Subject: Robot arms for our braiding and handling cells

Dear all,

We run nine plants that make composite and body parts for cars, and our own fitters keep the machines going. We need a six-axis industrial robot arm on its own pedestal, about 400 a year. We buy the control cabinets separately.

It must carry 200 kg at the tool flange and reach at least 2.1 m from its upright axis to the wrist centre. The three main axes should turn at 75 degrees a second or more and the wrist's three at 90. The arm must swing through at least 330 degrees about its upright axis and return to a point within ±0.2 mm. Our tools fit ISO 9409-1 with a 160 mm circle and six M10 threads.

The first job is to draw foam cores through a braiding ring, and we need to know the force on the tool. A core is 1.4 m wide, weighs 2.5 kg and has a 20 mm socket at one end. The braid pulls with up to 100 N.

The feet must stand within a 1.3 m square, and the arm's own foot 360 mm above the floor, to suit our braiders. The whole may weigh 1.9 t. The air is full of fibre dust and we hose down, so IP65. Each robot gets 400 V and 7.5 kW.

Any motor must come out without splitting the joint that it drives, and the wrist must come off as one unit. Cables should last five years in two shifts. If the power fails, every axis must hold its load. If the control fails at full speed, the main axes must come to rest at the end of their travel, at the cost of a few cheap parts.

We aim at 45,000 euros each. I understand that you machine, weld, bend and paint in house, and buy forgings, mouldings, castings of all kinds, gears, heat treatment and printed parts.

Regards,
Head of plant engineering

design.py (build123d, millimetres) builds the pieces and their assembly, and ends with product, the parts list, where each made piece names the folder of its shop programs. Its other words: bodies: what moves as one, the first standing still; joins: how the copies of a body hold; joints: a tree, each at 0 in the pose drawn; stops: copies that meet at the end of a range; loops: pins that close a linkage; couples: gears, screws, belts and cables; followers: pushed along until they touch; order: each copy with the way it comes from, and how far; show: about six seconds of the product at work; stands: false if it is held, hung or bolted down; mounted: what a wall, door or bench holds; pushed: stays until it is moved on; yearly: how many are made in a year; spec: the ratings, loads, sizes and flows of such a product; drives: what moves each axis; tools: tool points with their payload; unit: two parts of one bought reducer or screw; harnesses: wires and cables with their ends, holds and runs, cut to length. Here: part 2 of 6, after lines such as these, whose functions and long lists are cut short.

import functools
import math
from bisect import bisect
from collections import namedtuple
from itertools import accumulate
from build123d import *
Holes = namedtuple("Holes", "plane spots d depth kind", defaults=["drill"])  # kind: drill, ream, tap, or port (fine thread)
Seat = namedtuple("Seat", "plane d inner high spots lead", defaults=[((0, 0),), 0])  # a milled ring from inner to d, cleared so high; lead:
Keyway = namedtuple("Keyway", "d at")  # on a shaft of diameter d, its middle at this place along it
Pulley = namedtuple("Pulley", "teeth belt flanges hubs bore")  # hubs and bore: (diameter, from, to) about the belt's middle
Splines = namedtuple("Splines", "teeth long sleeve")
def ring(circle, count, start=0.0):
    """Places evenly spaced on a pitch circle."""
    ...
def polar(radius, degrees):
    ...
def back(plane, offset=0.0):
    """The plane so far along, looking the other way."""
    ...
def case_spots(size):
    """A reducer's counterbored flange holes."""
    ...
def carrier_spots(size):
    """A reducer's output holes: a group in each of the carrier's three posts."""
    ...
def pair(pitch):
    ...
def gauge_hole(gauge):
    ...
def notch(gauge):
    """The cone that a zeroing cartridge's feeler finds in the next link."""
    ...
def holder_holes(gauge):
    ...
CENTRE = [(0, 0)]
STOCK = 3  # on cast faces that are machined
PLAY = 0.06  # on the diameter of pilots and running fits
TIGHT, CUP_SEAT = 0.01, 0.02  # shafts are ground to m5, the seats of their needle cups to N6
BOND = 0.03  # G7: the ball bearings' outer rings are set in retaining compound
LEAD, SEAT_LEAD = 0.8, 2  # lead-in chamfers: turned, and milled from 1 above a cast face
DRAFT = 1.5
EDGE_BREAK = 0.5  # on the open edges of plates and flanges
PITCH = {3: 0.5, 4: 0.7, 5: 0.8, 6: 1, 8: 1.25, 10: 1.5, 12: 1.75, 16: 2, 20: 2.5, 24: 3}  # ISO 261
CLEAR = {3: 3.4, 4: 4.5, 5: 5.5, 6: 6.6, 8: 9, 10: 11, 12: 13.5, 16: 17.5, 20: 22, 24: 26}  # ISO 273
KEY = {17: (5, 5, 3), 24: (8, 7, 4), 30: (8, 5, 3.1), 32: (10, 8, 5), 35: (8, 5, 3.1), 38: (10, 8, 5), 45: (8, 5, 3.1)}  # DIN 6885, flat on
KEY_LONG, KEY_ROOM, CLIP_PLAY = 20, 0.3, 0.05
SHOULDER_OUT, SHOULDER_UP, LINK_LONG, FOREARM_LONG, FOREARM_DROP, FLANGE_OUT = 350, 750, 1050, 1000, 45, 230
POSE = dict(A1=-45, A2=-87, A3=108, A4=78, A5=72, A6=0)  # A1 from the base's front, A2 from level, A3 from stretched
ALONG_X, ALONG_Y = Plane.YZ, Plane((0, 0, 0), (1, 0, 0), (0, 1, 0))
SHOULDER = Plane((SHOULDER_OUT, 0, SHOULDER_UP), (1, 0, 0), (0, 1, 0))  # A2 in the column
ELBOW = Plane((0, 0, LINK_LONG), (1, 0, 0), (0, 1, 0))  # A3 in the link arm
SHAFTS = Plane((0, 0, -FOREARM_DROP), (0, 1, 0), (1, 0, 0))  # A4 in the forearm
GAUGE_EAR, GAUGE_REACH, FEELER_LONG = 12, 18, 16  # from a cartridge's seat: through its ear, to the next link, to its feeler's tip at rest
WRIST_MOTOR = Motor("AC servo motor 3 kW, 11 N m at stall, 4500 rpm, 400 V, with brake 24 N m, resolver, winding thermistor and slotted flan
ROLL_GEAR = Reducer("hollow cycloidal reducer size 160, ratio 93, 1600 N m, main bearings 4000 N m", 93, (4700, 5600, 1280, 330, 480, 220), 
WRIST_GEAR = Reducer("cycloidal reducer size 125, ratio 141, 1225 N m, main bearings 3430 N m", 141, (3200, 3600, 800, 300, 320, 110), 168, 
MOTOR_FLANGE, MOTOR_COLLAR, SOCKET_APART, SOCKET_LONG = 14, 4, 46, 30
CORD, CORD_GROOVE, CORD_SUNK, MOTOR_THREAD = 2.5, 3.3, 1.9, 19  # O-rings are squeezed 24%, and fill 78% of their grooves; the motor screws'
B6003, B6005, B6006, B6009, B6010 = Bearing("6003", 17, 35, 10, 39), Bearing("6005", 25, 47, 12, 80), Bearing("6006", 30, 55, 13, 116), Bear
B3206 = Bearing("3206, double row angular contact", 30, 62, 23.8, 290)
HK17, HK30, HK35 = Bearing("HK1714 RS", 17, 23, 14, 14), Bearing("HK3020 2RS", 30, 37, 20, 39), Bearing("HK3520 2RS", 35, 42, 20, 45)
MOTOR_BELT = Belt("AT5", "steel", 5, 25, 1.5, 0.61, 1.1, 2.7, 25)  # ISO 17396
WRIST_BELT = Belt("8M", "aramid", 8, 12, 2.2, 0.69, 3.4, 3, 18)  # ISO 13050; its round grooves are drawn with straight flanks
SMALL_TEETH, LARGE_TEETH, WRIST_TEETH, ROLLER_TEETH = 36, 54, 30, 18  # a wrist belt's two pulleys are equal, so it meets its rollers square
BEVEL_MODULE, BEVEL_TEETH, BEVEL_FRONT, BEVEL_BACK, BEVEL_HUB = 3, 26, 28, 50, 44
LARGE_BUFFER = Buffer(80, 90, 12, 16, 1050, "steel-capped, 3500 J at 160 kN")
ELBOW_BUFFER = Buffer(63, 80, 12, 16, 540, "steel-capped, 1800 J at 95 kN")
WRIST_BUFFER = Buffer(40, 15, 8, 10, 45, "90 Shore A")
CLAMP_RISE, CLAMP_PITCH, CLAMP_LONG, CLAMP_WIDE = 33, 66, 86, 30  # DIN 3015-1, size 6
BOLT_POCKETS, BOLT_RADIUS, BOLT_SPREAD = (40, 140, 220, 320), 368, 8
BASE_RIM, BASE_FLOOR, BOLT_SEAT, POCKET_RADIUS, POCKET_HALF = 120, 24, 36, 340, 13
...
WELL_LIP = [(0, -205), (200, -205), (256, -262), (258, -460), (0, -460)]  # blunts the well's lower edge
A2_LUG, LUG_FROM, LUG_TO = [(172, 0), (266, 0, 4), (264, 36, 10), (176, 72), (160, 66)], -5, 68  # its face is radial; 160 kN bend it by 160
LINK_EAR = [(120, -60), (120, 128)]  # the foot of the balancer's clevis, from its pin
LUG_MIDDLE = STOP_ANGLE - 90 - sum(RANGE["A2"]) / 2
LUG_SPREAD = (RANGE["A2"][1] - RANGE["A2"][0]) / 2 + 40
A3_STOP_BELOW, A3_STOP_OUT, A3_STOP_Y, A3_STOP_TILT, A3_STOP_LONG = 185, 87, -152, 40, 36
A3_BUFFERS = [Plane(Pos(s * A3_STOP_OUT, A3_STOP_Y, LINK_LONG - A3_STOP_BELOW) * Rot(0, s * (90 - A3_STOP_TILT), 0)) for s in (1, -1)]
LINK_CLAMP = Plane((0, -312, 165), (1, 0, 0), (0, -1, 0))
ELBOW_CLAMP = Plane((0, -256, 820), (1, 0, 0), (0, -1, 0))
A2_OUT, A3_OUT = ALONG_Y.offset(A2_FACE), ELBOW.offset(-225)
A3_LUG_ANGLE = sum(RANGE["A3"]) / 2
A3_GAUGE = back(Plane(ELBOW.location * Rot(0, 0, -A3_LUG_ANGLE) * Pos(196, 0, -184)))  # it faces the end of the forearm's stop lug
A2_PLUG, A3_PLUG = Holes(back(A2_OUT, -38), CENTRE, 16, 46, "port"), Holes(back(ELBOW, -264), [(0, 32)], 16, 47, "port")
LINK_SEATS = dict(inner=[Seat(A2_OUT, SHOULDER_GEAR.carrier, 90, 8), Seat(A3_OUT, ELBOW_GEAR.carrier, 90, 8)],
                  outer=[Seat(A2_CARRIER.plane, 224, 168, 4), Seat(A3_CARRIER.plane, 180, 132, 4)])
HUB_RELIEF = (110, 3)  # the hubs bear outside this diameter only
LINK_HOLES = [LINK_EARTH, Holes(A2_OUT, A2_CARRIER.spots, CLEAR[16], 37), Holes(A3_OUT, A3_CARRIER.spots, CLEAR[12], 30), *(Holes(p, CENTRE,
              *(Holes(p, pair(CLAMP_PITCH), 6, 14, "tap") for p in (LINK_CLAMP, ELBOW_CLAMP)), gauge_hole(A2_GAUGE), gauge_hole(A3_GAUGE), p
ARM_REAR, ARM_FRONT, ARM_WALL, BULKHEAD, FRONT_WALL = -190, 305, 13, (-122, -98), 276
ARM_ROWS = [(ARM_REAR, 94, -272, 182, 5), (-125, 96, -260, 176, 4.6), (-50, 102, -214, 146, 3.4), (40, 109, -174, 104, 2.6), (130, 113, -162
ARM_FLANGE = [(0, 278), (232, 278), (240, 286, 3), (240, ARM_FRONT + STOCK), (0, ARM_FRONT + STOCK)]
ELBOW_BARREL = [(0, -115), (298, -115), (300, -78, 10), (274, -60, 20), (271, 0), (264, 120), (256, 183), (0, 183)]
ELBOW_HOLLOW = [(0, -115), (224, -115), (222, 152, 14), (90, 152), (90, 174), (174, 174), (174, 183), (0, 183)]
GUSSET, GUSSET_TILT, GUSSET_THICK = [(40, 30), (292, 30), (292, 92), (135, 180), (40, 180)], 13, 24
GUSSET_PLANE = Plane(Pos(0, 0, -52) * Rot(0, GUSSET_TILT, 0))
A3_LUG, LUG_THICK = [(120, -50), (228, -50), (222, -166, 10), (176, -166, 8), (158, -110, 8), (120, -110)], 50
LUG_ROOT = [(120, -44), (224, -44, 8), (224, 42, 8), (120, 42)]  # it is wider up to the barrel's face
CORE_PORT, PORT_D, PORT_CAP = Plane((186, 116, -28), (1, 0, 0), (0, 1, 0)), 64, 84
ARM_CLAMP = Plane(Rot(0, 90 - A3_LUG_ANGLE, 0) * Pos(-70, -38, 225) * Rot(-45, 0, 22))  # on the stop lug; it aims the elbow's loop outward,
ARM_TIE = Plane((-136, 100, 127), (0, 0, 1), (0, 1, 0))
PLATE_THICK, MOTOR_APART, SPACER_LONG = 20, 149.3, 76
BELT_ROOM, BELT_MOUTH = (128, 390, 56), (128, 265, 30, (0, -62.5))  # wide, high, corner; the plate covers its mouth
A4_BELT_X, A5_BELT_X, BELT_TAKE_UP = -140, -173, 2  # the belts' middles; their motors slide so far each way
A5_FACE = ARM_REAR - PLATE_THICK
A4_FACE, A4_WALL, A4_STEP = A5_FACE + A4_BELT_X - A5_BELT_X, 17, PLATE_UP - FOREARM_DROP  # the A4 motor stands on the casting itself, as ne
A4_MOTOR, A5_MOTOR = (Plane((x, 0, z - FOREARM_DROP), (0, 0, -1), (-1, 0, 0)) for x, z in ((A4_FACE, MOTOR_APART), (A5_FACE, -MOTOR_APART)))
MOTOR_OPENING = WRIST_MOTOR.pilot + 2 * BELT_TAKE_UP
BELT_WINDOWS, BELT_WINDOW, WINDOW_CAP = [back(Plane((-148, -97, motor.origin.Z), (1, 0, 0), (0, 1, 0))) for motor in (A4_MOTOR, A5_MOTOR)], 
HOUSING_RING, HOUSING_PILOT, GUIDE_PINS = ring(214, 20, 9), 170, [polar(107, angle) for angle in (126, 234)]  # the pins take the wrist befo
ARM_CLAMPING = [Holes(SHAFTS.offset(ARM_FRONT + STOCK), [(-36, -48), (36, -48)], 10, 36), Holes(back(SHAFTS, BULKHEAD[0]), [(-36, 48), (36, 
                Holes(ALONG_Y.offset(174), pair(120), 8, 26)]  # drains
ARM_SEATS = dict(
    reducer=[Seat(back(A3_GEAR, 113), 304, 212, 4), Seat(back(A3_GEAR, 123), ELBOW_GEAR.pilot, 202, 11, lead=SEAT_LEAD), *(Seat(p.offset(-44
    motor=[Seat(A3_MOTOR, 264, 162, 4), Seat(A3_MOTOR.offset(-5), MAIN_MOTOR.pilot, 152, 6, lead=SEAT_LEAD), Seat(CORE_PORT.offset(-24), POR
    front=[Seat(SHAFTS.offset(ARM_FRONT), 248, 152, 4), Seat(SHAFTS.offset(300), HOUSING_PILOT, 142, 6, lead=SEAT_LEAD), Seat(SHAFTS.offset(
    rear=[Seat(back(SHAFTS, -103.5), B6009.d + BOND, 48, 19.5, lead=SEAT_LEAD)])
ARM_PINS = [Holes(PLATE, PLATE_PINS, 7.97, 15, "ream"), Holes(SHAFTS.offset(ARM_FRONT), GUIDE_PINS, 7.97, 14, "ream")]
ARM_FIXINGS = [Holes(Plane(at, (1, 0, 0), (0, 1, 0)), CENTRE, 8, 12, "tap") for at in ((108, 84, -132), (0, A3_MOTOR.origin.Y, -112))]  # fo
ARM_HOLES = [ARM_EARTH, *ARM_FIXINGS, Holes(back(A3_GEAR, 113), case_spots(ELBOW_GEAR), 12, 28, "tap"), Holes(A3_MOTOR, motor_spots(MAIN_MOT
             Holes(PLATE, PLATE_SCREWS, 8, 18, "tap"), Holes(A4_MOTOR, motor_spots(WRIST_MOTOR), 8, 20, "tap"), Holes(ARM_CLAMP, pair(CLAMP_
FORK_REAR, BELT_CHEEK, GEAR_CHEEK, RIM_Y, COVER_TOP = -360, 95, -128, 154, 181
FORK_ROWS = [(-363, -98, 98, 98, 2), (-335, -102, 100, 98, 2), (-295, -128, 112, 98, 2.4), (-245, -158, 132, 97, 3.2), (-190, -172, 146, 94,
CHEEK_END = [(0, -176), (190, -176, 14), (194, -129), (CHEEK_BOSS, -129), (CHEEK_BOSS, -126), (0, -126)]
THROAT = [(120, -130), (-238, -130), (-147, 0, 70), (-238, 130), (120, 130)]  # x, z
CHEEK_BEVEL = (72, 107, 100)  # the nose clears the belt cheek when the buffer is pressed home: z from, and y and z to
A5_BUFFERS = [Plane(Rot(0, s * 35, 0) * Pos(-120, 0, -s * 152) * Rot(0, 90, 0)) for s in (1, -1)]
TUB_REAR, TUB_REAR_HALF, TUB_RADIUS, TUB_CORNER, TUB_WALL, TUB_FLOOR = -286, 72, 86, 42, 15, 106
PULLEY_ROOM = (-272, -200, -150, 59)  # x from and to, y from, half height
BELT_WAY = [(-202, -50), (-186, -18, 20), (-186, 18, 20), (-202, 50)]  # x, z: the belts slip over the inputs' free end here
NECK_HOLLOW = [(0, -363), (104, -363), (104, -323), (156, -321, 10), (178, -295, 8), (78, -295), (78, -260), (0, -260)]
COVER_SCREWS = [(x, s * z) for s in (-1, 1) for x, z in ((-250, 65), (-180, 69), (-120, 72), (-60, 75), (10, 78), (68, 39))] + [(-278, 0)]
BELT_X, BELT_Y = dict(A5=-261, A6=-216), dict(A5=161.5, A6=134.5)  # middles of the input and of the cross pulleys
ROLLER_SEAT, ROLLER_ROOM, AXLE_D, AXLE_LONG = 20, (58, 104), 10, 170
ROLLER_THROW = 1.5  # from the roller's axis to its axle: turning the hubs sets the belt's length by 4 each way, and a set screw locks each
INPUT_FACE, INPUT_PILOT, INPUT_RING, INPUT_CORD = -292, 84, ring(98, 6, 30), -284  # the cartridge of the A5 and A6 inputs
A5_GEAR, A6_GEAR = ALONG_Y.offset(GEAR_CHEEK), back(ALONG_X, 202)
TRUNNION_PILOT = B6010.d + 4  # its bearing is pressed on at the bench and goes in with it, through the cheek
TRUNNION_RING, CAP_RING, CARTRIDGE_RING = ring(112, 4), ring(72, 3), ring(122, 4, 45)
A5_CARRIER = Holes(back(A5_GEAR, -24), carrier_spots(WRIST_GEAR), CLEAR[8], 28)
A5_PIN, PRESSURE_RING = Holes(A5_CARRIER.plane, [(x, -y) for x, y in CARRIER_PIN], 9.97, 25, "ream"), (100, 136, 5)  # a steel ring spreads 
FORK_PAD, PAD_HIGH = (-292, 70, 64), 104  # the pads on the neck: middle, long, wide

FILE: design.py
FORK_STRIP, HOUSING_PAD = (Plane((-243, 14, -98), (0, 1, 0), (0, 0, -1)), 60, 14), (Plane(Rot(0, 0, -28) * Pos(121, 0, 535) * Rot(0, 90, 0)), 50, 28)  # for their plates: place, long, wide
A4_GAUGE, A5_GAUGE, A6_GAUGE = Plane((-399, 0, 121 + GAUGE_REACH), (-1, 0, 0), (0, 0, 1)), Plane((-116, -124 - GAUGE_REACH, 0), (1, 0, 0), (0, -1, 0)), Plane((218, -100 - GAUGE_REACH, 0), (1, 0, 0), (0, -1, 0))  # over band, head and flange
FORK_SEATS = dict(
    neck=[Seat(back(ALONG_X, FORK_REAR), ROLL_GEAR.carrier, 76, 8), Seat(back(ALONG_X, INPUT_FACE), 110, 76, 68), Seat(back(ALONG_X, PULLEY_ROOM[0] + 1), INPUT_PILOT, 52, 22, lead=SEAT_LEAD)],
    belt=[Seat(ALONG_Y.offset(TUB_FLOOR), 130, 70, 4), Seat(ALONG_Y.offset(BELT_CHEEK - 1), TRUNNION_PILOT, 52, 13, lead=SEAT_LEAD)],
    gear=[Seat(A5_CARRIER.plane, 138, 0, 25, lead=SEAT_LEAD), Seat(back(A5_GEAR, 4), WRIST_GEAR.centre, 0, 29), Seat(A5_CARRIER.plane.offset(-CORD_SUNK), WRIST_GEAR.centre + 2 * CORD_GROOVE, 20, CORD_SUNK), Seat(A5_GAUGE, 26, 0, 33, lead=SEAT_LEAD)])
HEAD_BARREL = [(0, -124), (218, -124, 3), (220, -8, 30), (168, 50, 40), (156, 92, 10), (0, 92)]
HEAD_NOSE = [(0, 0), (140, 0), (150, 85, 30), (206, 138, 12), (208, 175), (0, 175)]
HEAD_ROOM = [(0, -124), (200, -124), (200, -101, 3), (162, -101), (162, -54), (186, -46, 6), (184, -14, 20), (132, 47, 14), (56, 47), (56, 92), (0, 92)]
NOSE_ROOM = [(0, 0), (94, 0), (94, 113), (135, 113, 4), (136, 131), (162, 131, 3), (162, 175), (0, 175)]
HEAD_SEATS = dict(
    gear=[Seat(back(A5_GEAR, 30), 206, 152, 27), Seat(back(A5_GEAR, 74), WRIST_GEAR.body, 134, 45), Seat(back(ALONG_Y, BEVEL_BACK + B3206.wide), B3206.d + BOND, 28, 28, lead=SEAT_LEAD),
          Seat(A6_GAUGE.offset(-GAUGE_EAR), 42, 0, 8, [(-86, 0)])],
    belt=[Seat(ALONG_Y.offset(76.5), B6010.d + BOND, 46, 16.5, lead=SEAT_LEAD)],
    nose=[Seat(ALONG_X.offset(172), 216, 152, 4), Seat(ALONG_X.offset(128), WRIST_GEAR.body, 132, 45), Seat(ALONG_X.offset(110), 142, 86, 19), Seat(ALONG_X.offset(94), 100, 66, 17, lead=SEAT_LEAD)])
HEAD_PLUG = Holes(Plane((0, -30, 112)), CENTRE, 16, 26, "port")
HEAD_HOLES = [Holes(back(A5_GEAR, 30), case_spots(WRIST_GEAR), 8, 20, "tap"), Holes(ALONG_X.offset(172), case_spots(WRIST_GEAR), 8, 20, "tap"),
              Holes(ALONG_X.offset(110), CARTRIDGE_RING, 6, 14, "tap"), HEAD_PLUG, holder_holes(A6_GAUGE), notch(A5_GAUGE)]

# ---------------------------------------------------------------- turned pieces: outside and bore as (diameter, from, to) along their axis
HOUSING_OUTLINE = [(HOUSING_PILOT - PLAY, 301), (HOUSING_PILOT - PLAY, ARM_FRONT), (240, ARM_FRONT), (240, 320), (196, 320), (196, 362, 6), (233, 388, 20), (238, 566, 20), (242, 571), (242, 608)]
HOUSING_CAST = [(0, 298), (178, 298), (246, 302), (246, 323), (196, 325, 4), *HOUSING_OUTLINE[5:-2], (248, 578.5, 10), (248, 611), (0, 611)]
HOUSING_HOLLOW = [(194, 556), (194, 548, 4), (208, 536, 10), (204, 410, 20), (164, 378, 10)]
HOUSING_BORE = [(140, 301, 348), (B6009.d + BOND, 348, 366), (62, 366, 378)]
SEAL_TRACK = (HOUSING_BORE[-1][2] - 5, HOUSING_BORE[-1][2] + 5)  # the A4 input is hard under the lip of its seal, DIN 3760
SPACER = ([(B6006.d - PLAY, -4, 0), (164, 0, 14), (120, 14, 58), (150, 58, SPACER_LONG)], [(48, -4, 4), (90, 4, 70), (WRIST_MOTOR.pilot, 70, SPACER_LONG)])
TRUNNION = ([(B6010.bore + TIGHT, 77, 93), (57, 93, BELT_CHEEK), (TRUNNION_PILOT - PLAY, BELT_CHEEK, TUB_FLOOR), (126, TUB_FLOOR, 111)], [(39, 77, 89), (HK35.d - CUP_SEAT, 89, 111)])
GEAR_CAP = ([(88, -160, -152), (WRIST_GEAR.centre - PLAY, -152, -116)], [(26, -130, -126), (B6003.d + BOND, -126, -116)])
CARTRIDGE = ([(76, BEVEL_BACK, 96), (100 - PLAY, 96, 110), (138, 110, 118)], [(B3206.d + BOND, BEVEL_BACK, BEVEL_BACK + B3206.wide), (52, BEVEL_BACK + B3206.wide, 118)])
INPUT_CARTRIDGE = ([(108, -300, INPUT_FACE), (INPUT_PILOT - PLAY, INPUT_FACE, -271)], [(52, -300, -271 - B3206.wide), (B3206.d + BOND, -271 - B3206.wide, -271)])
# Greased sleeves join the forearm's shafts to the wrist's inputs; they enter one after the other, the innermost first
SPLINE_AT, SPLINE_GAP, SPLINE_MODULE, SPLINE_NECK, SLEEVE_PLAY = 324, 1, 0.5, 9, 0.5
SPLINES = {"A4": Splines(86, 11, 52), "A5": Splines(56, 14, 35), "A6": Splines(30, 17, 21)}
Shaft = namedtuple("Shaft", "outside bore keyways circlips spline waist", defaults=[None, None])  # circlips: (diameter, near face)
SHAFT_TO, INPUT_FROM = SPLINE_AT - SPLINE_GAP, SPLINE_AT + SPLINE_GAP
SHAFT = {
    "A4 shaft": Shaft([(45 - PLAY / 2, -155, -121), (45, -121, -104), (50, -104, 282), (45, 282, SHAFT_TO)], [(33, -155, 278), (HK30.d, 278, 298), (HK30.d + 0.4, 298, SHAFT_TO)],
                      [Keyway(45, -136)], [(45, -150.75), (45, 298)], SPLINES["A4"], (42, -15, 15)),  # A3's pinion is drawn out past its waist
    "A5 shaft": Shaft([(30, -211, SHAFT_TO)], [(20, -211, 281), (HK17.d, 281, 295), (HK17.d + 0.4, 295, SHAFT_TO)], [Keyway(30, A5_BELT_X)], [(30, -207.5), (30, -158)], SPLINES["A5"]),
    "A6 shaft": Shaft([(17, -234, SHAFT_TO)], [], [], [], SPLINES["A6"]),
    "A4 input": Shaft([(45, INPUT_FROM, 600)], [(HK30.d + 0.4, INPUT_FROM, 352), (HK30.d, 352, 372), (33, 372, 600)], [Keyway(45, 577)], [(45, 348.25), (45, 366), (45, 562.25), (45, 594)], SPLINES["A4"]),
    "A5 input": Shaft([(30, INPUT_FROM, 763.5), (25, 763.5, 778.5)], [(HK17.d + 0.4, INPUT_FROM, 353), (HK17.d, 353, 367), (19, 367, 778.5)],
                      [Keyway(30, 743.5)], [(30, 703.7), (30, 756), (25, 775.5)], SPLINES["A5"]),
    "A6 input": Shaft([(17, INPUT_FROM, 805.5)], [], [Keyway(17, 791.5)], [(17, 779.5), (17, 802.5)], SPLINES["A6"]),
    "A5 cross shaft": Shaft([(17, -126, 172)], [], [Keyway(17, -73), Keyway(17, 158)], [(17, -116), (17, -89), (17, -58), (17, 146), (17, 169)]),
    "A6 cross shaft": Shaft([(30, 23, BEVEL_BACK + B3206.wide), (35, BEVEL_BACK + B3206.wide, 141)], [(19, 23, 127), (HK17.d, 127, 141)], [Keyway(30, 39), Keyway(35, 125)], [(30, 26.5), (35, 112.5), (35, 136)]),
    "A6 bevel shaft": Shaft([(30, 23, BEVEL_BACK + B3206.wide), (35, BEVEL_BACK + B3206.wide, 128), (24, 128, 132), (17, 132, 166)], [], [Keyway(30, 39), Keyway(17, 148)], [(30, 26.5), (17, 162)]),
    "A3 shaft": Shaft([(32, -151, 120)], [], [Keyway(32, -122), Keyway(32, 105)], []),
}
JOURNALS = (17, 25, 30, 32, 35, 45)  # the diameters that are ground
NEEDLES = [(HK30, "A4 shaft", "A5 shaft", 278), (HK30, "A4 input", "A5 input", 352), (HK17, "A5 shaft", "A6 shaft", 281), (HK17, "A5 input", "A6 input", 353),
           (HK17, "A6 cross shaft", "A5 cross shaft", 127), (HK35, "Trunnion", "A6 cross shaft", 89)]  # size, the piece that it is pressed into, the shaft that runs in it, place
PULLEY = {
    "Motor pulley": Pulley(SMALL_TEETH, MOTOR_BELT, 1, [(44, A5_FACE + MOTOR_COLLAR - A5_BELT_X, -14)], [(24, A5_FACE + MOTOR_COLLAR - A5_BELT_X, 13.5)]),
    "A4 shaft pulley": Pulley(LARGE_TEETH, MOTOR_BELT, 1, [(54, -20, -14)], [(45, -20, 9), (60, 9, 13.5)]),  # the recess clears the spread circlip, DIN 471
    "A5 shaft pulley": Pulley(LARGE_TEETH, MOTOR_BELT, 1, [(37, 12, 20)], [(30, -15, 20)]),
    "A5 input pulley": Pulley(WRIST_TEETH, WRIST_BELT, 2, [(38, -10, 17)], [(30, -10, 17)]),
    "A6 input pulley": Pulley(WRIST_TEETH, WRIST_BELT, 2, [(56, -20.5, -7), (32, 7, 18.5)], [(B6005.d, -20.5, -8.5), (40, -8.5, -3.5), (17, -3.5, 18.5)]),  # it rides on the A5 input's end
    "A5 cross pulley": Pulley(WRIST_TEETH, WRIST_BELT, 2, [(32, -14.5, -7)], [(17, -14.5, 7.5), (30, 7.5, 8.5)]),
    "A6 cross pulley": Pulley(WRIST_TEETH, WRIST_BELT, 2, [(52, -20.5, -7)], [(35, -20.5, 1.5), (50, 1.5, 8.5)]),
}
ROLLER = Pulley(ROLLER_TEETH, WRIST_BELT, 2, [], [(ROLLER_SEAT + PLAY / 2, -8.5, 8.5)])
HUB_PLAY, HUB_SCREW = 0.03, Holes(Plane((0, 22, -24), (1, 0, 0), (0, 1, 0)), CENTRE, 5, 11, "tap")
CUP_OVERSIZE, AXLE_OVERSIZE, SEAL_OVERSIZE, RUBBER_OVERSIZE = 0.025, 0.03, 0.3, 1.8  # as sold: a drawn cup, an s6 axle, a lip seal, a plug or grommet
KEYED = Plane(SHAFTS.location * Rot(0, 0, POSE["A4"] - 90))
CROSS = Plane((0, 0, 0), (0, 0, -1), (0, 1, 0))

# ---------------------------------------------------------------- flange and tool
ISO_HOLES, ISO_PIN, ISO_BORE = ring(160, 6, 30), [(80, 0)], 100  # ISO 9409-1-160-6-M10
TOOL_FLANGE = ([(200, 198, FLANGE_OUT)], [(WRIST_GEAR.carrier, 198, 202), (14.5, 202, 220), (ISO_BORE, 220, FLANGE_OUT)])
FLANGE_SCREWS = Holes(Plane.XY.offset(220), carrier_spots(WRIST_GEAR), CLEAR[8], 20)
FLANGE_PLUG = Holes(FLANGE_SCREWS.plane, CENTRE, 16, 21, "port")
RIM_THREAD = Holes(Plane(Rot(0, 0, -8) * Pos(100, 0, 212) * Rot(0, 90, 0)), CENTRE, 12, 13, "tap")  # for the user's fittings; a bright screw blanks it
FLANGE_HOLES = [FLANGE_SCREWS, FLANGE_PLUG, RIM_THREAD, notch(Plane(ALONG_X.location.inverse() * A6_GAUGE.location)), Holes(Plane.XY.offset(FLANGE_OUT), ISO_HOLES, 10, 18, "tap"), Holes(Plane.XY.offset(FLANGE_OUT), ISO_PIN, 10, 12, "ream")]
SENSOR_FROM, SENSOR_TO, HOLDER_TO, STEM_TO, SENSOR_PILOT, SENSOR_RING = 262, 338, 420, 548, 50, ring(160, 6, 15)
SENSOR_PLATE = ([(ISO_BORE - PLAY, 224, FLANGE_OUT), (194, FLANGE_OUT, SENSOR_FROM)], [(SENSOR_PILOT, 224, SENSOR_FROM)])
SENSOR_OUTLINE = [(SENSOR_PILOT - PLAY, 258, SENSOR_FROM), (190, SENSOR_FROM, 290), (182, 290, 318), (136, 318, SENSOR_TO)]
SENSOR_RIBS, SENSOR_RIB, SENSOR_SEAM = range(30, 360, 60), (88, 94.5, 5), 274  # across its waist: radii and half angle
SENSOR_SOCKET = Plane(Rot(0, 0, 225) * Pos(0, 0, 304) * Rot(0, 90, 0))  # M12, IEC 61076-2-101
P_CLIP_D = 6  # diameter of the cable, pipe or hose that it holds
P_CLIP_W = 12  # width of the steel band
P_CLIP_T = 0.8  # thickness of the band
P_CLIP_LINER = 1.5  # thickness of the rubber under the band
P_CLIP_BEND = 1.5  # inner radius of the upper leg's bend
P_CLIP_HOLE = 5.3  # screw hole
P_CLIP_HX = 11.5  # from the bundle's axis to the screw
P_CLIP_END = 17.5  # from the bundle's axis to the legs' end
P_CLIP_RUN = 4.0  # straight rubber on the lower leg
P_CLIP_ARC = 275  # how far the rubber goes round the loop
P_CLIP_WIDE = 14.4  # width over the rubber
SENSOR_CLIP = Holes(Plane(Rot(0, 0, 150) * Pos(92, 0, 346) * Rot(0, 90, 180)), [(P_CLIP_HX, 0)], 5, 12, "tap")  # takes the pull off the sensor's plug
PLATE_BOLTS = Holes(Plane.XY.offset(251), ISO_HOLES, CLEAR[10], 23)
SENSOR_BOLTS = Holes(Plane.XY.offset(283), SENSOR_RING, CLEAR[8], 23)
HOLDER_BOLTS = Holes(Plane.XY.offset(404), ring(110, 4, 45), CLEAR[8], 68)
SENSOR_PLATE_HOLES = [PLATE_BOLTS, Holes(Plane.XY.offset(SENSOR_FROM), SENSOR_RING, 8, 18, "tap"), Holes(back(Plane.XY, FLANGE_OUT), ISO_PIN, 10.03, 13, "ream")]
STEM_SET_SCREW = Holes(Plane((28, 0, 508), (0, 0, 1), (1, 0, 0)), CENTRE, 8, 22, "tap")  # takes up the rod's play
ROD_SCREW = Holes(Plane((19, 0, 486), (0, 0, 1), (1, 0, 0)), CENTRE, 8.2, 19)  # through the rod, for its pull and twist
HOLDER = ([(184, SENSOR_TO - 4, HOLDER_TO)], [(136 + PLAY, SENSOR_TO - 4, SENSOR_TO), (32, SENSOR_TO, 380), (CLEAR[16], 380, 400), (56, 400, HOLDER_TO)])
STEM = ([(56 - PLAY, 400, 520), (36, 520, STEM_TO)], [])
ROD_D, ROD_FROM, ROD_KNEE, ROD_BEND, ROD_RADIUS, ROD_ROLL, ROD_LEG = 20, 472, 570, 55, 40, 242, 150
ROD = Pos(ROD_KNEE, 0, 0) * Rot(ROD_ROLL, 0, 0)
CORE = Pos(1448, -183, 203) * Rot(-141, -23.3, -6)  # in the head
CORE_SOCKET = Plane(CORE.inverse() * ROD * Rot(0, ROD_BEND + 90, 0))
ROD_HOLES = Holes(Plane(Rot(0, ROD_BEND + 90, 0) * Pos(ROD_D / 2, 0, 110) * Rot(0, 90, 0)), pair(30), 6, 22, "tap")  # for the two screws that peg the core
CORE_SEAT, CORE_SEAM = 4, (0.8, 1.5)  # the ridge that its mould leaves: high, wide
CORE_ROWS = [(679, 531, 180, 42), (626, 284, 152, 44), (548, 118, 92, 46), (474, 50, 90, 62), (382, 22, 74, 52), (200, 9, 72, 48), (0, 4, 74, 46)]  # from the middle: x, z, chord, thickness
TIP_ROWS = [(0, 1), (30, 0.98), (60, 0.88), (82, 0.68), (95, 0.42), (100, 0.15)]  # along the leg, share of its end section


# ================================================================ features; each works in the part that is being built
def outline(points):
    """A face through corners (u, v) or (u, v, radius)."""
    with BuildSketch(mode=Mode.PRIVATE) as sketch:
        with BuildLine():
            Polyline([p[:2] for p in points], close=True)
        make_face()
        for u, v, radius in (p for p in points if len(p) == 3):
            fillet(sketch.vertices().sort_by_distance((u, v, 0))[0], radius)
    return sketch.face()


def turned(points, plane=Plane.XY, mode=Mode.ADD):
    """Revolves an outline of (diameter, place) or (diameter, place, radius) about the plane's z."""
    face = outline([(p[0] / 2, *p[1:]) for p in points])
    return revolve(plane.location * Plane.XZ.location * face, Axis(plane.origin, plane.z_dir), mode=mode)


def slab(points, start, end, plane=Plane.XY, mode=Mode.ADD, taper=0):
    """Extrudes an outline, or a face, from start to end along the plane's z."""
    face = points if isinstance(points, Face) else outline(points)
    return extrude(plane.offset(start).location * face, abs(end - start), dir=plane.z_dir * math.copysign(1, end - start), taper=taper, mode=mode)


def rod(d, start, end, plane=Plane.XY, spots=CENTRE, mode=Mode.ADD):
    with Locations(plane.offset((start + end) / 2)), Locations(*spots):
        Cylinder(d / 2, abs(end - start), mode=mode)


def bore(d, start, end, plane=Plane.XY, spots=CENTRE):
    rod(d, start, end, plane, spots, Mode.SUBTRACT)


def oblong(long, wide, radius=0, at=(0, 0)):
    """The corners of a rectangle."""
    return [(at[0] + i * long / 2, at[1] + j * wide / 2, radius)[:3 if radius else 2] for i, j in ((-1, -1), (1, -1), (1, 1), (-1, 1))]


def break_edges(plate, size=EDGE_BREAK):
    """Chamfers a flat piece's outline on both faces."""
    faces = plate.faces().sort_by(Axis.Z)
    chamfer(faces[0].outer_wire().edges() + faces[-1].outer_wire().edges(), size)


def outermost(part, side):
    return part.faces().sort_by(Axis((0, 0, 0), side))[-1]


def break_sides(plate, *sides):
    """Chamfers both long edges of these sides of a flat piece."""
    chamfer([edge for side in sides for edge in outermost(plate, side).edges().filter_by(Plane.XY)], EDGE_BREAK)


def plate_pad(plane, long, wide):
    """A flat that is cast on for a rating plate."""
    return slab(oblong(long, wide, 3), 0, -6, plane, taper=-35)


def hexagon(flats):
    return ring(flats / math.cos(math.radians(30)), 6)


def sector(inner, outer, half, radius):
    """A part of a ring about +x, with round corners."""
    with BuildSketch(mode=Mode.PRIVATE) as sketch:
        Circle(outer)
        Circle(inner, mode=Mode.SUBTRACT)
        Polygon((0, 0), polar(3 * outer, -half), polar(3 * outer, half), align=None, mode=Mode.INTERSECT)
        fillet(sketch.vertices().filter_by(lambda v: abs(v.Y) > 1), radius)
    return sketch.face()


def pitch_of(holes):
    return 1.5 if holes.kind == "port" else PITCH[holes.d]


def drill_size(holes):
    """The drill for these holes, and how deep its full diameter goes."""
    if holes.kind in ("tap", "port"):
        return round(holes.d - pitch_of(holes), 1), holes.depth + 2 * pitch_of(holes)
    return round(holes.d) - 0.25 if holes.kind == "ream" else holes.d, holes.depth


def point_of(d):
    """The length of a 118 degree drill's point."""
    return d / 2 / math.tan(math.radians(59))


def drill(*groups):
    for holes in groups:
        d, depth = drill_size(holes)
        step = [(holes.d, -holes.depth)] * (d < holes.d) + [(d, -holes.depth)] * (depth > holes.depth)
        with BuildPart(mode=Mode.PRIVATE) as tool:
            turned([(0, 1), (holes.d, 1), *step, (d, -depth), (0, -depth - point_of(d))])
        with Locations(holes.plane), Locations(*holes.spots):
            add(tool.part, mode=Mode.SUBTRACT)


def mill(*seats):
    for seat in seats:
        with BuildPart(mode=Mode.PRIVATE) as tool:
            mouth = [(seat.d + 2 * seat.lead, seat.high)] * bool(seat.lead)
            turned([(seat.inner, 0), (seat.d, 0), (seat.d, seat.high - seat.lead), *mouth, (seat.inner, seat.high)])
        with Locations(seat.plane), Locations(*seat.spots):
            add(tool.part, mode=Mode.SUBTRACT)


def every(seats):
    return [seat for side in seats.values() for seat in side]


def stepped(steps, inside=False):
    """The outline of turned steps, with a lead-in on each edge that stands out."""
    way, points = -1 if inside else 1, []
    for k, (d, start, end) in enumerate(steps):
        before, after = (not 0 <= n < len(steps) or way * (d - steps[n][0]) > 2 * LEAD for n in (k - 1, k + 1))
        points += [(d - way * 2 * LEAD, start), (d, start + LEAD)] if before and d else [(d, start)]
        points += [(d, end - LEAD), (d - way * 2 * LEAD, end)] if after and d else [(d, end)]
    return points


def lathe(outside, inside, plane=Plane.XY):
    """A turned body with its bore."""
    hollow = stepped(inside, True) if inside else []
    start, end = outside[0][1], outside[-1][2]
    if inside and inside[0][1] > start:
        hollow = [(0, start), (0, inside[0][1]), (inside[0][0], inside[0][1]), *hollow[2:]]
    turned(stepped(outside) + (hollow or [(0, start), (0, end)])[::-1], plane)


def hub_keyway(d, start, end, plane=Plane.XY):
    wide, high, sunk = KEY[d]
    slab([(0, -wide / 2), (keyway_top(d), -wide / 2), (keyway_top(d), wide / 2), (0, wide / 2)], start, end, plane, Mode.SUBTRACT)


def keyway_top(d):
    return d / 2 + KEY[d][1] - KEY[d][2] + KEY_ROOM


def key_plane(keyway):
    """The floor of a keyway, on the +x side of a shaft along z."""
    return Plane((keyway.d / 2 - KEY[keyway.d][2], 0, keyway.at), (0, 0, 1), (1, 0, 0))


def slot(long, wide):
    with BuildSketch(mode=Mode.PRIVATE) as sketch:
        SlotOverall(long, wide)
    return sketch.face()


def section(x, y0, y1, z0, z1, n, mid, strips):
    """A sculpted outline across X: y0 to y1 wide at height mid, z0 to z1 high; n is 2 for an ellipse and 6 for nearly square, above and below."""
    y, half, edges = (y0 + y1) / 2, (y1 - y0) / 2, []
    for high, power in zip((z1 - mid, z0 - mid), n):
        if abs(high) < 1e-6:
            edges.append(Edge.make_line((x, y1, mid), (x, y0, mid)))
            continue
        lean = math.tan(math.radians(DRAFT)) * abs(high)
        turns = [k * math.pi / 400 for k in range(401)]
        rise = [abs(math.sin(t)) ** (2 / power) if 0 < k < 400 else 0 for k, t in enumerate(turns)]
        fine = [Vector(x, y + (half - lean * r) * math.copysign(abs(math.cos(t)) ** (2 / power), math.cos(t)), mid + high * r) for t, r in zip(turns, rise)]
        run = [0, *accumulate((b - a).length for a, b in zip(fine, fine[1:]))]
        spots = [(bisect(run, s := run[-1] * k / 16) - 1, s) for k in range(1, 16)]
        points = [fine[0], *(fine[i] + (fine[i + 1] - fine[i]) * ((s - run[i]) / (run[i + 1] - run[i])) for i, s in spots), fine[-1]]
        ways = [Vector(0, -lean, way * high).normalized() * (run[-1] / 16) for way in (1, -1)]
        arch = Edge.make_spline(points, ways, parameters=list(range(17)), scale=False)
        edges += [arch.trim(k / strips, (k + 1) / strips) for k in range(strips)] if strips > 1 else [arch]
    return Wire(edges)


def between(rows, x):
    """The row at x, on curves that pass through the given rows and never overshoot them."""
    rates = [[(v - u) / (b[0] - a[0]) for u, v in zip(a, b)] for a, b in zip(rows, rows[1:])]
    slopes = [rates[0], *([2 * p * q / (p + q) if p * q > 0 else 0 for p, q in zip(a, b)] for a, b in zip(rates, rates[1:])), rates[-1]]
    k = min(max(bisect([r[0] for r in rows], x) - 1, 0), len(rows) - 2)
    h = rows[k + 1][0] - rows[k][0]
    t = min(max((x - rows[k][0]) / h, 0), 1)
    return [(1 + 2 * t) * (1 - t) ** 2 * a + t * (1 - t) ** 2 * h * p + t * t * (3 - 2 * t) * b + t * t * (t - 1) * h * q for a, b, p, q in zip(rows[k], rows[k + 1], slopes[k], slopes[k + 1])]


def sculpted(rows, at=Plane.XY, wall=0.0, span=None, count=14, strips=1):
    """A smooth solid along the plane's x through rows (x, y0, y1, z0, z1, (n above, n below), mid); with a wall, the room inside it. Each half is skinned in so many strips."""
    flat = [(*r[:5], *r[5], r[6]) for r in rows]
    start, end = span or (rows[0][0], rows[-1][0])
    wires = []
    for x in (start + (end - start) * k / (count - 1) for k in range(count)):
        r, ahead = between(flat, x), between(flat, x + 1)
        sides = [r[i] + wall * math.hypot(1, ahead[i] - r[i]) * (1 if i % 2 else -1) for i in range(1, 5)]
        wires.append(at.location * section(x, *sides, r[5:7], max(r[7], sides[2]), strips))
    return Solid.make_loft(wires)


# ================================================================ castings: the skin with its stock, the rooms that cores leave, then the cuts
@functools.cache
def base_skin():
    with BuildPart() as skin:
        turned(BASE_OUTLINE)
        for angle in BOLT_POCKETS:
            place = Plane.XY.rotated((0, 0, angle))
            slab(sector(POCKET_RADIUS - 22, 384, POCKET_HALF + 3, 16), 10, BASE_RIM, place, taper=DRAFT)
            add(place.location * Pos(0, 0, 160) * drafted_pocket(), mode=Mode.SUBTRACT)
        slab([(-SHELF_WIDE / 2, 300), (SHELF_WIDE / 2, 300), (SHELF_WIDE / 2, SHELF_END, 20), (-SHELF_WIDE / 2, SHELF_END, 20)], -STOCK, SHELF_TOP, taper=DRAFT)
        revolve(Rot(0, 0, GUIDE_FROM) * Plane.XZ.location * outline(LOOP_GUIDE), Axis.Z, GUIDE_ARC)
        slab(oblong(104, 40, 8), 0, -12, BASE_CLAMP, taper=-10)
        slab(FRONT_BOSS, 0, -16, BOSS_FACE)
        turned([(0, -100), (31, -100), (26, 0), (0, 0)], POST_HOLE.plane)
        for side, end in STOP_ENDS.items():
            for inner, outer, reach, top in STOP_RIBS:
                slab(stop_rib(inner, outer, side * (TRAIL_HALF - RIB_STOCK), side * reach), top, 10, end, taper=-DRAFT)
    return skin.part


def stop_rib(inner, outer, start, end):
    """The part of a ring, on the +x side, between two values of y."""
    with BuildSketch(mode=Mode.PRIVATE) as sketch:
        Circle(outer)
        Circle(inner, mode=Mode.SUBTRACT)
        with Locations((outer, (start + end) / 2)):
            Rectangle(2 * outer, abs(end - start), mode=Mode.INTERSECT)
        fillet(sketch.vertices(), 2)
    return sketch.face()


def drafted_pocket():
    """The notch in the base's rim for a pair of bolts, hanging from z = 0."""
    with BuildPart(mode=Mode.PRIVATE) as pocket:
        slab(sector(POCKET_RADIUS - 8, 450, POCKET_HALF + 1.2, 34), 0, 160 - BOLT_SEAT - STOCK, back(Plane.XY), taper=DRAFT)
    return pocket.part

def make_base():
    with BuildPart() as base:
        add(base_skin())
        turned(BASE_HOLLOW, mode=Mode.SUBTRACT)
        split(bisect_by=Plane.XY)
        mill(*every(BASE_SEATS))
        near, far, low = RIB_FACE
        for side, end in STOP_ENDS.items():
            slab(oblong(far - near, 10, at=((near + far) / 2, side * (TRAIL_HALF - 5))), low, RIB_HIGH, end, Mode.SUBTRACT)
        drill(BASE_DRAINS, *BASE_HOLES)
    return base.part


UPWARD = Plane((0, 0, 0), (0, 0, 1), (0, 1, 0))  # rows along z, wide in x, high in y


def stop_outline():
    """A2's buffer block, between the seats of its two buffers."""
    cos, sin = polar(1, STOP_SPLAY)
    half = [(out, (out * sin - STOP_SEAT) / cos, radius) for out, radius in STOP_BLOCK]
    return half + [(u, -v, radius) for u, v, radius in half[::-1]]


def ear(foot):
    """A clevis's ear: from a foot, whose corners go counter-clockwise, two tangents run round the pin at the origin."""
    first, last = (math.degrees(math.atan2(v, u) + side * math.acos(EAR_RADIUS / math.hypot(u, v))) for (u, v, *_), side in ((foot[0], -1), (foot[-1], 1)))
    with BuildSketch(mode=Mode.PRIVATE) as sketch:
        with BuildLine():
            Polyline(polar(EAR_RADIUS, first), *(p[:2] for p in foot), polar(EAR_RADIUS, last))
            CenterArc((0, 0), EAR_RADIUS, last, (first - last) % 360)
        make_face()
        for u, v, radius in (p for p in foot if len(p) == 3):
            fillet(sketch.vertices().sort_by_distance((u, v, 0))[0], radius)
    return sketch.face()


def clevis_bosses(clevis):
    for plane in (clevis, back(clevis)):
        turned([(0, CLEVIS_GAP / 2 - STOCK), (EAR_BOSS, CLEVIS_GAP / 2 - STOCK), (EAR_BOSS + 4, EAR_FROM), (0, EAR_FROM)], plane)


def bore_clevis(clevis):
    """The gap between its bosses, the seat of the pin's flange, and the pin's bore through both ears."""
    bore(2 * EAR_RADIUS, -CLEVIS_GAP / 2, CLEVIS_GAP / 2, clevis)
    bore(PIVOT_RECESS, PIVOT_SEAT, EAR_TO + 1, clevis)
    bore(B22207.bore, -EAR_TO - 1, EAR_TO, clevis)


@functools.cache
def column_skin():
    with BuildPart() as skin:
        add(sculpted(UPRIGHT, UPWARD))
        turned(BARREL, SHOULDER)
        fillet(skin.edges(Select.NEW), 16)
        turned(DECK_OUTLINE)
        fillet(skin.edges(Select.NEW), 4)
        turned([(0, DECK_TOP), (MOTOR_NICHE, DECK_TOP, 8), (MOTOR_NICHE, 1000), (0, 1000)], mode=Mode.SUBTRACT)
        slab(stop_outline(), STOP_Y - LARGE_BUFFER.d / 2 - 2, STOP_BACKING[1], Plane(SHOULDER.location * Rot(0, 0, STOP_ANGLE)))
        slab(*FRONT_WEB, ALONG_X)
        plate_pad(*RATING_PAD)
        turned([(0, -24), (HATCH_D + 12, -24), (HATCH_D + 6, 0, 2), (0, 0)], HATCH)
        for x, y in LIFTING_EYES:
            slab([(x - 36, -340), (x - 22, -EYE_HIGH - 22, 16), (x + 22, -EYE_HIGH - 22, 16), (x + 36, -340)], y - EYE_THICK / 2, y + EYE_THICK / 2, ALONG_Y)
        slab(oblong(92, 40, 8), -12, 0, DECK_CLAMP)
        rod(12, 370, BARREL[-1][1], SHOULDER, LIP_PADS)
        for spot in TOP_PADS:
            slab(oblong(*TOP_PAD, spot), TOP_PAD_HIGH - 8, TOP_PAD_HIGH)
        rod(28, -GAUGE_EAR, 0, A1_GAUGE)
        rod(30, 321 - STOCK, 325, spots=DECK_PADS)
        slab(NOTCH_BOSS, -12, 12, Plane(A2_NOTCH.plane.location * Plane.XZ.location))
        with BuildPart(mode=Mode.PRIVATE) as ears:
            slab(ear(INNER_EAR), -EAR_TO, -EAR_FROM, COLUMN_CLEVIS)
            slab(Pos(KEEL_ARCH[0], DECK_TOP - COLUMN_CLEVIS.origin.Z) * slot(*KEEL_ARCH[1:]), -EAR_TO, -EAR_FROM, COLUMN_CLEVIS, Mode.SUBTRACT)
            slab(ear(OUTER_EAR), EAR_FROM, EAR_TO, COLUMN_CLEVIS)
        add(ears.part)
        fillet(skin.edges(Select.NEW).filter_by(lambda edge: edge.center().Z > DECK_STEP + EAR_ROOT), EAR_ROOT)
        slab(EAR_WEB, -EAR_FROM, EAR_FROM, COLUMN_CLEVIS)
        clevis_bosses(COLUMN_CLEVIS)
    return skin.part


@functools.cache
def column_rooms():
    """Under the deck, and inside the upright and barrel."""
    with BuildPart() as dog_pad:
        slab(oblong(*DOG_PAD, 16, (DOG_PAD_AT, 0)), DOG_TOP - STOCK, DECK_TOP, DOG)
        rod(2 * HEEL_RADIUS + 6, 0, DECK_TOP, mode=Mode.INTERSECT)
    with BuildPart() as under:
        turned(DECK_HOLLOW)
        for pad in LOOP_CLAMPS:
            slab(oblong(100, 40, at=(6, 0)), -48, 0, pad, Mode.SUBTRACT)
            slab(oblong(112, 40), -48, pad.origin.Z - DOG_TOP - 2, pad, Mode.SUBTRACT)
        add(dog_pad.part, mode=Mode.SUBTRACT)
        radius, angle, long, wide = CABLE_SLOT
        slab(slot(long, wide), DECK_UNDER - 10, KEEL_UNDER, Plane(Rot(0, 0, angle) * Pos(radius, 0) * Rot(0, 0, 90)))
    with BuildPart() as inside:
        add(sculpted(UPRIGHT, UPWARD, COLUMN_WALL, (DECK_TOP, 800)))
        bore(MOTOR_NICHE + 2 * COLUMN_WALL, 300, 1000)
        bore(400, 100, 173, SHOULDER)
        bore(STOP_BACKING[0], 100, STOP_BACKING[1] + 1, SHOULDER, [polar(STOP_RADIUS, STOP_ANGLE)])
        turned(BARREL_HOLLOW, SHOULDER)
        rod(WINDOW_D, 170, 250, WINDOW)
        rod(HATCH_OPENING, -50, 0, HATCH)
    return under.part, inside.part


def make_column():
    with BuildPart() as column:
        add(column_skin())
        add(column_rooms(), mode=Mode.SUBTRACT)
        mill(*every(COLUMN_SEATS))
        slab(oblong(*DOG_PAD, at=(DOG_PAD_AT, 0)), DOG_TOP - STOCK, DOG_TOP, DOG, Mode.SUBTRACT)
        split(bisect_by=back(ALONG_Y, DECK_FLAT))
        bore_clevis(COLUMN_CLEVIS)
        drill(*COLUMN_CLAMPING, CLEVIS_CLAMPING, *COLUMN_HOLES)
    return column.part


OUTWARD = Plane((0, 0, 0), (0, 0, 1), (0, -1, 0))  # rows along z, wide in x, high in -y


def link_rows():
    return [(z, -half, half, face, rear, (LINK_FULL, LINK_FULL), face) for z, half, face, rear in LINK_ROWS]


@functools.cache
def link_skin():
    with BuildPart() as skin:
        add(sculpted(link_rows(), OUTWARD, count=26))
        turned(LOWER_HUB, ALONG_Y)
        fillet(skin.edges(Select.NEW), 12)
        turned(UPPER_HUB, ELBOW)
        z, long, wide, rim = LINK_BEAD
        slab(slot(long, wide), 300, -rim, Plane((0, 0, z), (0, 0, 1), (0, -1, 0)))
        split(bisect_by=ALONG_Y.offset(rim))
        for side in (-1, 1):
            slab([(u, side * v, *rest) for u, v, *rest in A2_LUG], LUG_FROM, LUG_TO, Plane(ALONG_Y.location * Rot(0, 0, LUG_MIDDLE + side * LUG_SPREAD)))
        for gauge, long in ((A2_GAUGE, 44), (A3_GAUGE, 72)):
            slab(oblong(long, 28, 12, (14 - long / 2, 0)), -GAUGE_EAR, 0, gauge)
        for stop in A3_BUFFERS:
            rod(ELBOW_BUFFER.d + 5, -A3_STOP_LONG, 0, stop)
        for side in (-1, 1):
            slab(ear(LINK_EAR), side * EAR_FROM, side * EAR_TO, LINK_CLEVIS)
            fillet(skin.edges(Select.NEW), EAR_ROOT)
        clevis_bosses(LINK_CLEVIS)
    return skin.part


def lattice_pocket(start, end, left, right):
    """One bay between two cross ribs; left and right give its sides at each place along the link."""
    places = [start + RIB_THICK / 2 + (end - start - RIB_THICK) * k / 8 for k in range(9)]
    with BuildSketch(mode=Mode.PRIVATE) as bay:
        with BuildLine():
            a = Spline([(left(z), z) for z in places])
            b = Spline([(right(z), z) for z in places])
            Line(a @ 0, b @ 0)
            Line(a @ 1, b @ 1)
        make_face()
        for z in (places[0], places[-1]):
            fillet(bay.vertices().filter_by_position(Axis.Y, z - 0.01, z + 0.01), min(POCKET_CORNER, (right(z) - left(z)) / 3))
    return bay.face()


@functools.cache
def link_rooms():
    """The lattice pockets and both bells on the inner side, and the cable way behind the web."""
    def rib(z):
        return between(RIB_LINE, z)[1]

    def wall(z):
        return min(between(LINK_ROWS, z)[1], 126) - LINK_WALL

    with BuildPart() as pockets:
        for start, end in zip(SIDE_BAYS, SIDE_BAYS[1:]):
            slab(lattice_pocket(start, end, lambda z: rib(z) + RIB_THICK / 2, wall), 90, -POCKET_FLOOR, Plane.XZ)
        mirror(about=Plane.YZ)
        for start, end in MIDDLE_BAYS:
            slab(lattice_pocket(start, end, lambda z: RIB_THICK / 2 - rib(z), lambda z: rib(z) - RIB_THICK / 2), 90, -POCKET_FLOOR, Plane.XZ)
        turned([(0, -210), (272, -210), (300, -85), (0, -85)], ALONG_Y, Mode.SUBTRACT)
        for stop in A3_BUFFERS:
            bore(ELBOW_BUFFER.d + 7, -A3_STOP_LONG - 1, 0, stop)
            rod(ELBOW_BUFFER.d + 11, 0, ELBOW_BUFFER.high, stop)
        turned(LOWER_BELL, ALONG_Y)
        turned(UPPER_BELL, ELBOW)
        for hub in (A2_OUT, A3_OUT):
            rod(HUB_RELIEF[0], -HUB_RELIEF[1], 10, hub)
    with BuildPart() as way:
        add(sculpted(link_rows(), OUTWARD, LINK_WALL, (40, 900)))
        split(bisect_by=back(ALONG_Y, POCKET_FLOOR - LINK_WALL))
        turned(LOWER_WELL, ALONG_Y)
        turned(WELL_LIP, Plane(Pos(0, 0, -20) * ALONG_Y.location))
        for z, long, wide, depth in LINK_WINDOWS:
            slab(slot(long, wide), -depth, 460, Plane((0, 0, z), (0, 0, 1), (0, -1, 0)))
        bore(100, -264, -200, ELBOW)
        turned(UPPER_WELL, ELBOW)
        for pad in (LINK_CLAMP, ELBOW_CLAMP):
            for spot in pair(CLAMP_PITCH):
                slab(oblong(18, CLAMP_WIDE, 5, spot), pad.origin.Y - POCKET_FLOOR, 0, pad, Mode.SUBTRACT)
    return pockets.part, way.part


def make_link_arm():
    with BuildPart() as link:
        add(link_skin())
        add(link_rooms(), mode=Mode.SUBTRACT)
        mill(*every(LINK_SEATS))
        bore_clevis(LINK_CLEVIS)
        drill(A2_PLUG, A3_PLUG, *LINK_HOLES)
    return link.part


SIDEWAYS = Plane((0, 0, 0), (1, 0, 0), (0, -1, 0))  # rows along x, wide in z, high in y


def arm_rows():
    return [(x, low, high, -half, half, (n, n), 0) for x, half, low, high, n in ARM_ROWS]


@functools.cache
def forearm_skin():
    with BuildPart() as skin:
        add(sculpted(arm_rows(), SIDEWAYS, strips=13))
        turned(ELBOW_BARREL, ALONG_Y)
        fillet(skin.edges(Select.NEW), 20)
        turned(ARM_FLANGE, SHAFTS)
        with BuildPart(mode=Mode.PRIVATE) as gusset:
            slab(GUSSET, -GUSSET_THICK, GUSSET_THICK)
            slab(oblong(700, GUSSET_THICK), 0, 200, ALONG_Y, Mode.INTERSECT, DRAFT)
        add(GUSSET_PLANE.location * gusset.part)
        slab(A3_LUG, -LUG_THICK / 2, LUG_THICK / 2, Plane(Rot(0, -A3_LUG_ANGLE, 0)))
        slab(LUG_ROOT, -109, -40, Plane(Rot(0, -A3_LUG_ANGLE, 0) * ALONG_Y.location))
        turned([(0, -30), (PORT_CAP + 18, -30), (PORT_CAP + 8, 0, 3), (0, 0)], CORE_PORT)
        for pad, deep, taper in ((ARM_CLAMP, 26, 4), (ARM_TIE, 76, DRAFT)):
            slab(oblong(96, 44, 10), -deep, 0, pad, taper=taper)
        turned([(0, -40), (26, -40), (22, 0, 2), (0, 0)], ARM_FIXINGS[0].plane)
        for window in BELT_WINDOWS:
            turned([(0, -16), (WINDOW_CAP + 8, -16), (WINDOW_CAP + 4, 0), (0, 0)], window)
        slab(oblong(240, 200, at=(0, A4_STEP + STOCK + 100)), ARM_REAR - 1, A4_FACE - STOCK, ALONG_X, Mode.SUBTRACT)
    return skin.part


@functools.cache
def forearm_room():
    with BuildPart() as room:
        add(sculpted(arm_rows(), SIDEWAYS, ARM_WALL, (BULKHEAD[1], FRONT_WALL)))
        bore(302, -120, -74, ALONG_Y)
        turned(ELBOW_HOLLOW, ALONG_Y)
        slab([(BULKHEAD[0], -88), (BULKHEAD[1], -70), (BULKHEAD[1], 85), (BULKHEAD[0], 125)], -100, 100, mode=Mode.SUBTRACT)
        slab(oblong(*BELT_ROOM), A4_FACE + A4_WALL, BULKHEAD[0], SHAFTS)
        slab(oblong(*BELT_MOUTH), ARM_REAR - STOCK, A5_BELT_X + MOTOR_BELT.wide, SHAFTS)
        rod(MOTOR_OPENING, -A4_WALL - 1, STOCK, A4_MOTOR)
        rod(B6009.d - 8, BULKHEAD[0] - 5, ARM_FRONT, SHAFTS)
        rod(HOUSING_PILOT - 2 * STOCK, 299, ARM_FRONT + STOCK, SHAFTS)
        rod(PORT_D - 2 * STOCK, -40, 0, CORE_PORT)
    return room.part


def make_forearm():
    with BuildPart() as arm:
        add(forearm_skin())
        add(forearm_room(), mode=Mode.SUBTRACT)
        slab(oblong(240, 200, at=(0, A4_STEP + 100)), ARM_REAR - 1, A4_FACE, ALONG_X, Mode.SUBTRACT)
        mill(*every(ARM_SEATS))
        drill(*ARM_CLAMPING, *ARM_PINS, *ARM_HOLES)
    return arm.part


def tub_outline(inset=0.0):
    """The oval of the belt room, as seen along A5."""
    radius, half, rear = TUB_RADIUS - inset, TUB_REAR_HALF - inset, TUB_REAR + inset
    touch = polar(radius, 90 + math.degrees(math.atan((radius - half) / -rear)))
    with BuildSketch(mode=Mode.PRIVATE) as oval:
        with BuildLine():
            Polyline(touch, (rear, half), (rear, -half), (touch[0], -touch[1]))
            ThreePointArc((touch[0], -touch[1]), (radius, 0), touch)
        make_face()
        fillet(oval.vertices().group_by(Axis.X)[0], TUB_CORNER - inset)
    return oval.face()


def roller_spot(axis):
    """Where a belt's two rollers stand in the fork."""
    reach = (pulley_d(ROLLER_TEETH, WRIST_BELT) + WRIST_BELT.back) / 2
    return BELT_X[axis] + reach, BELT_Y[axis] - reach


def axle_spot(axis):
    return tuple(a + b for a, b in zip(roller_spot(axis), polar(ROLLER_THROW, 45)))


@functools.cache
def fork_skin():
    with BuildPart() as skin:
        add(sculpted([(x, y0, y1, -half, half, (n, n), 0) for x, y0, y1, half, n in FORK_ROWS]))
        slab(tub_outline(), 60, RIM_Y + STOCK, ALONG_Y)
        plate_pad(*FORK_STRIP)
        with BuildPart(mode=Mode.SUBTRACT):
            edge, deep, high = CHEEK_BEVEL
            half = [(GEAR_CHEEK - 2, high), (deep, high), (BELT_CHEEK, edge)]
            slab(half + [(y, -z) for y, z in half[::-1]], FORK_REAR, 200, ALONG_X)
            slab(THROAT, -200, 200, ALONG_Y, Mode.INTERSECT)
        turned(CHEEK_END, ALONG_Y)
        middle, long, wide = FORK_PAD
        for side in (Plane.XY, back(Plane.XY)):
            slab(oblong(long + 4, wide + 4, 10, (middle, 0)), 80, PAD_HIGH, side, taper=5)
        slab(oblong(40, 26, 8, (-88, 0)), -45, -GAUGE_EAR, A4_GAUGE, taper=4)
        wide, long = ROLLER_ROOM
        turned([(0, -long / 2 - 8), (wide + 16, -long / 2 - 8, 8), (wide + 16, long / 2 + 8, 8), (0, long / 2 + 8)], Plane((*roller_spot("A6"), 0)))
        for axis in BELT_X:
            for side in (1, -1):
                turned([(0, 60), (24, 60), (21, AXLE_LONG / 2, 2), (0, AXLE_LONG / 2)], Plane((*axle_spot(axis), 0), z_dir=(0, 0, side)))
    return skin.part


@functools.cache
def fork_room():
    start, end, low, half = PULLEY_ROOM
    with BuildPart() as room:
        slab(tub_outline(TUB_WALL), TUB_FLOOR + STOCK, RIM_Y + STOCK, ALONG_Y)
        slab([(start, low + 42, 20), (end, low, 12), (end, 125), (start + 22, 125), (start, 112)], -half, half)
        slab(BELT_WAY, -50, 125, ALONG_Y)
        for stop in A5_BUFFERS:
            turned([(0, -22), (16, -22, 5), (18, 0), (0, 0)], stop, Mode.SUBTRACT)
        rod(ROLLER_ROOM[0], -ROLLER_ROOM[1] / 2, ROLLER_ROOM[1] / 2, spots=[roller_spot(axis) for axis in BELT_X])
        turned(NECK_HOLLOW, ALONG_X)
        rod(TRUNNION_PILOT - 2 * STOCK, BELT_CHEEK, 120, ALONG_Y)
    return room.part

def fork_holes():
    return [Holes(back(ALONG_X, FORK_REAR), carrier_spots(ROLL_GEAR), 12, 27, "tap"), A5_CARRIER, Holes(A5_CARRIER.plane, CAP_RING, 6, 14, "tap"),
            Holes(ALONG_Y.offset(TUB_FLOOR), TRUNNION_RING, 6, 13, "tap"), Holes(ALONG_Y.offset(RIM_Y), COVER_SCREWS, 5, 13, "tap"),
            *(Holes(Plane((*axle_spot(axis), side * AXLE_LONG / 2), z_dir=(0, 0, side)), CENTRE, AXLE_D, (AXLE_LONG - ROLLER_ROOM[1]) / 2 + 3, "ream") for axis in BELT_X for side in (1, -1)),
            *(Holes(p, CENTRE, WRIST_BUFFER.thread, 12, "tap") for p in A5_BUFFERS), Holes(back(ALONG_X, INPUT_FACE), INPUT_RING, 5, 13, "tap"), A5_PIN, holder_holes(A4_GAUGE), gauge_hole(A5_GAUGE)]


def make_wrist_fork():
    with BuildPart() as fork:
        add(fork_skin())
        add(fork_room(), mode=Mode.SUBTRACT)
        split(bisect_by=back(ALONG_Y, RIM_Y))
        bore(200, 0, 2 * STOCK, A5_GEAR)
        mill(*every(FORK_SEATS))
        drill(*fork_holes())
    return fork.part


@functools.cache
def head_skin():
    with BuildPart() as skin:
        turned(HEAD_BARREL, ALONG_Y)
        turned(HEAD_NOSE, ALONG_X)
        fillet(skin.edges(Select.NEW), 6)
        turned([(0, -22), (34, -22), (26, 0), (0, 0)], HEAD_PLUG.plane)
        turned([(0, -30), (24, -16), (24, 0), (0, 0)], Plane(notch(A5_GAUGE).plane.location * Pos(4, 0)))
        turned([(0, 96), (40, 112), (40, 148), (0, 164)], Plane((0, -90, 0), z_dir=(1, 0, 0)))
    return skin.part


@functools.cache
def head_room():
    with BuildPart() as room:
        turned(HEAD_ROOM, ALONG_Y)
        turned(NOSE_ROOM, ALONG_X)
    return room.part


def make_wrist_head():
    with BuildPart() as head:
        add(head_skin())
        add(head_room(), mode=Mode.SUBTRACT)
        mill(*every(HEAD_SEATS))
        drill(*HEAD_HOLES)
    return head.part


HOUSING_PLUG = Holes(Plane(Rot(0, 0, 170) * Pos(117.5, 0, 470) * Rot(0, 90, 0)), CENTRE, 16, 21, "port")
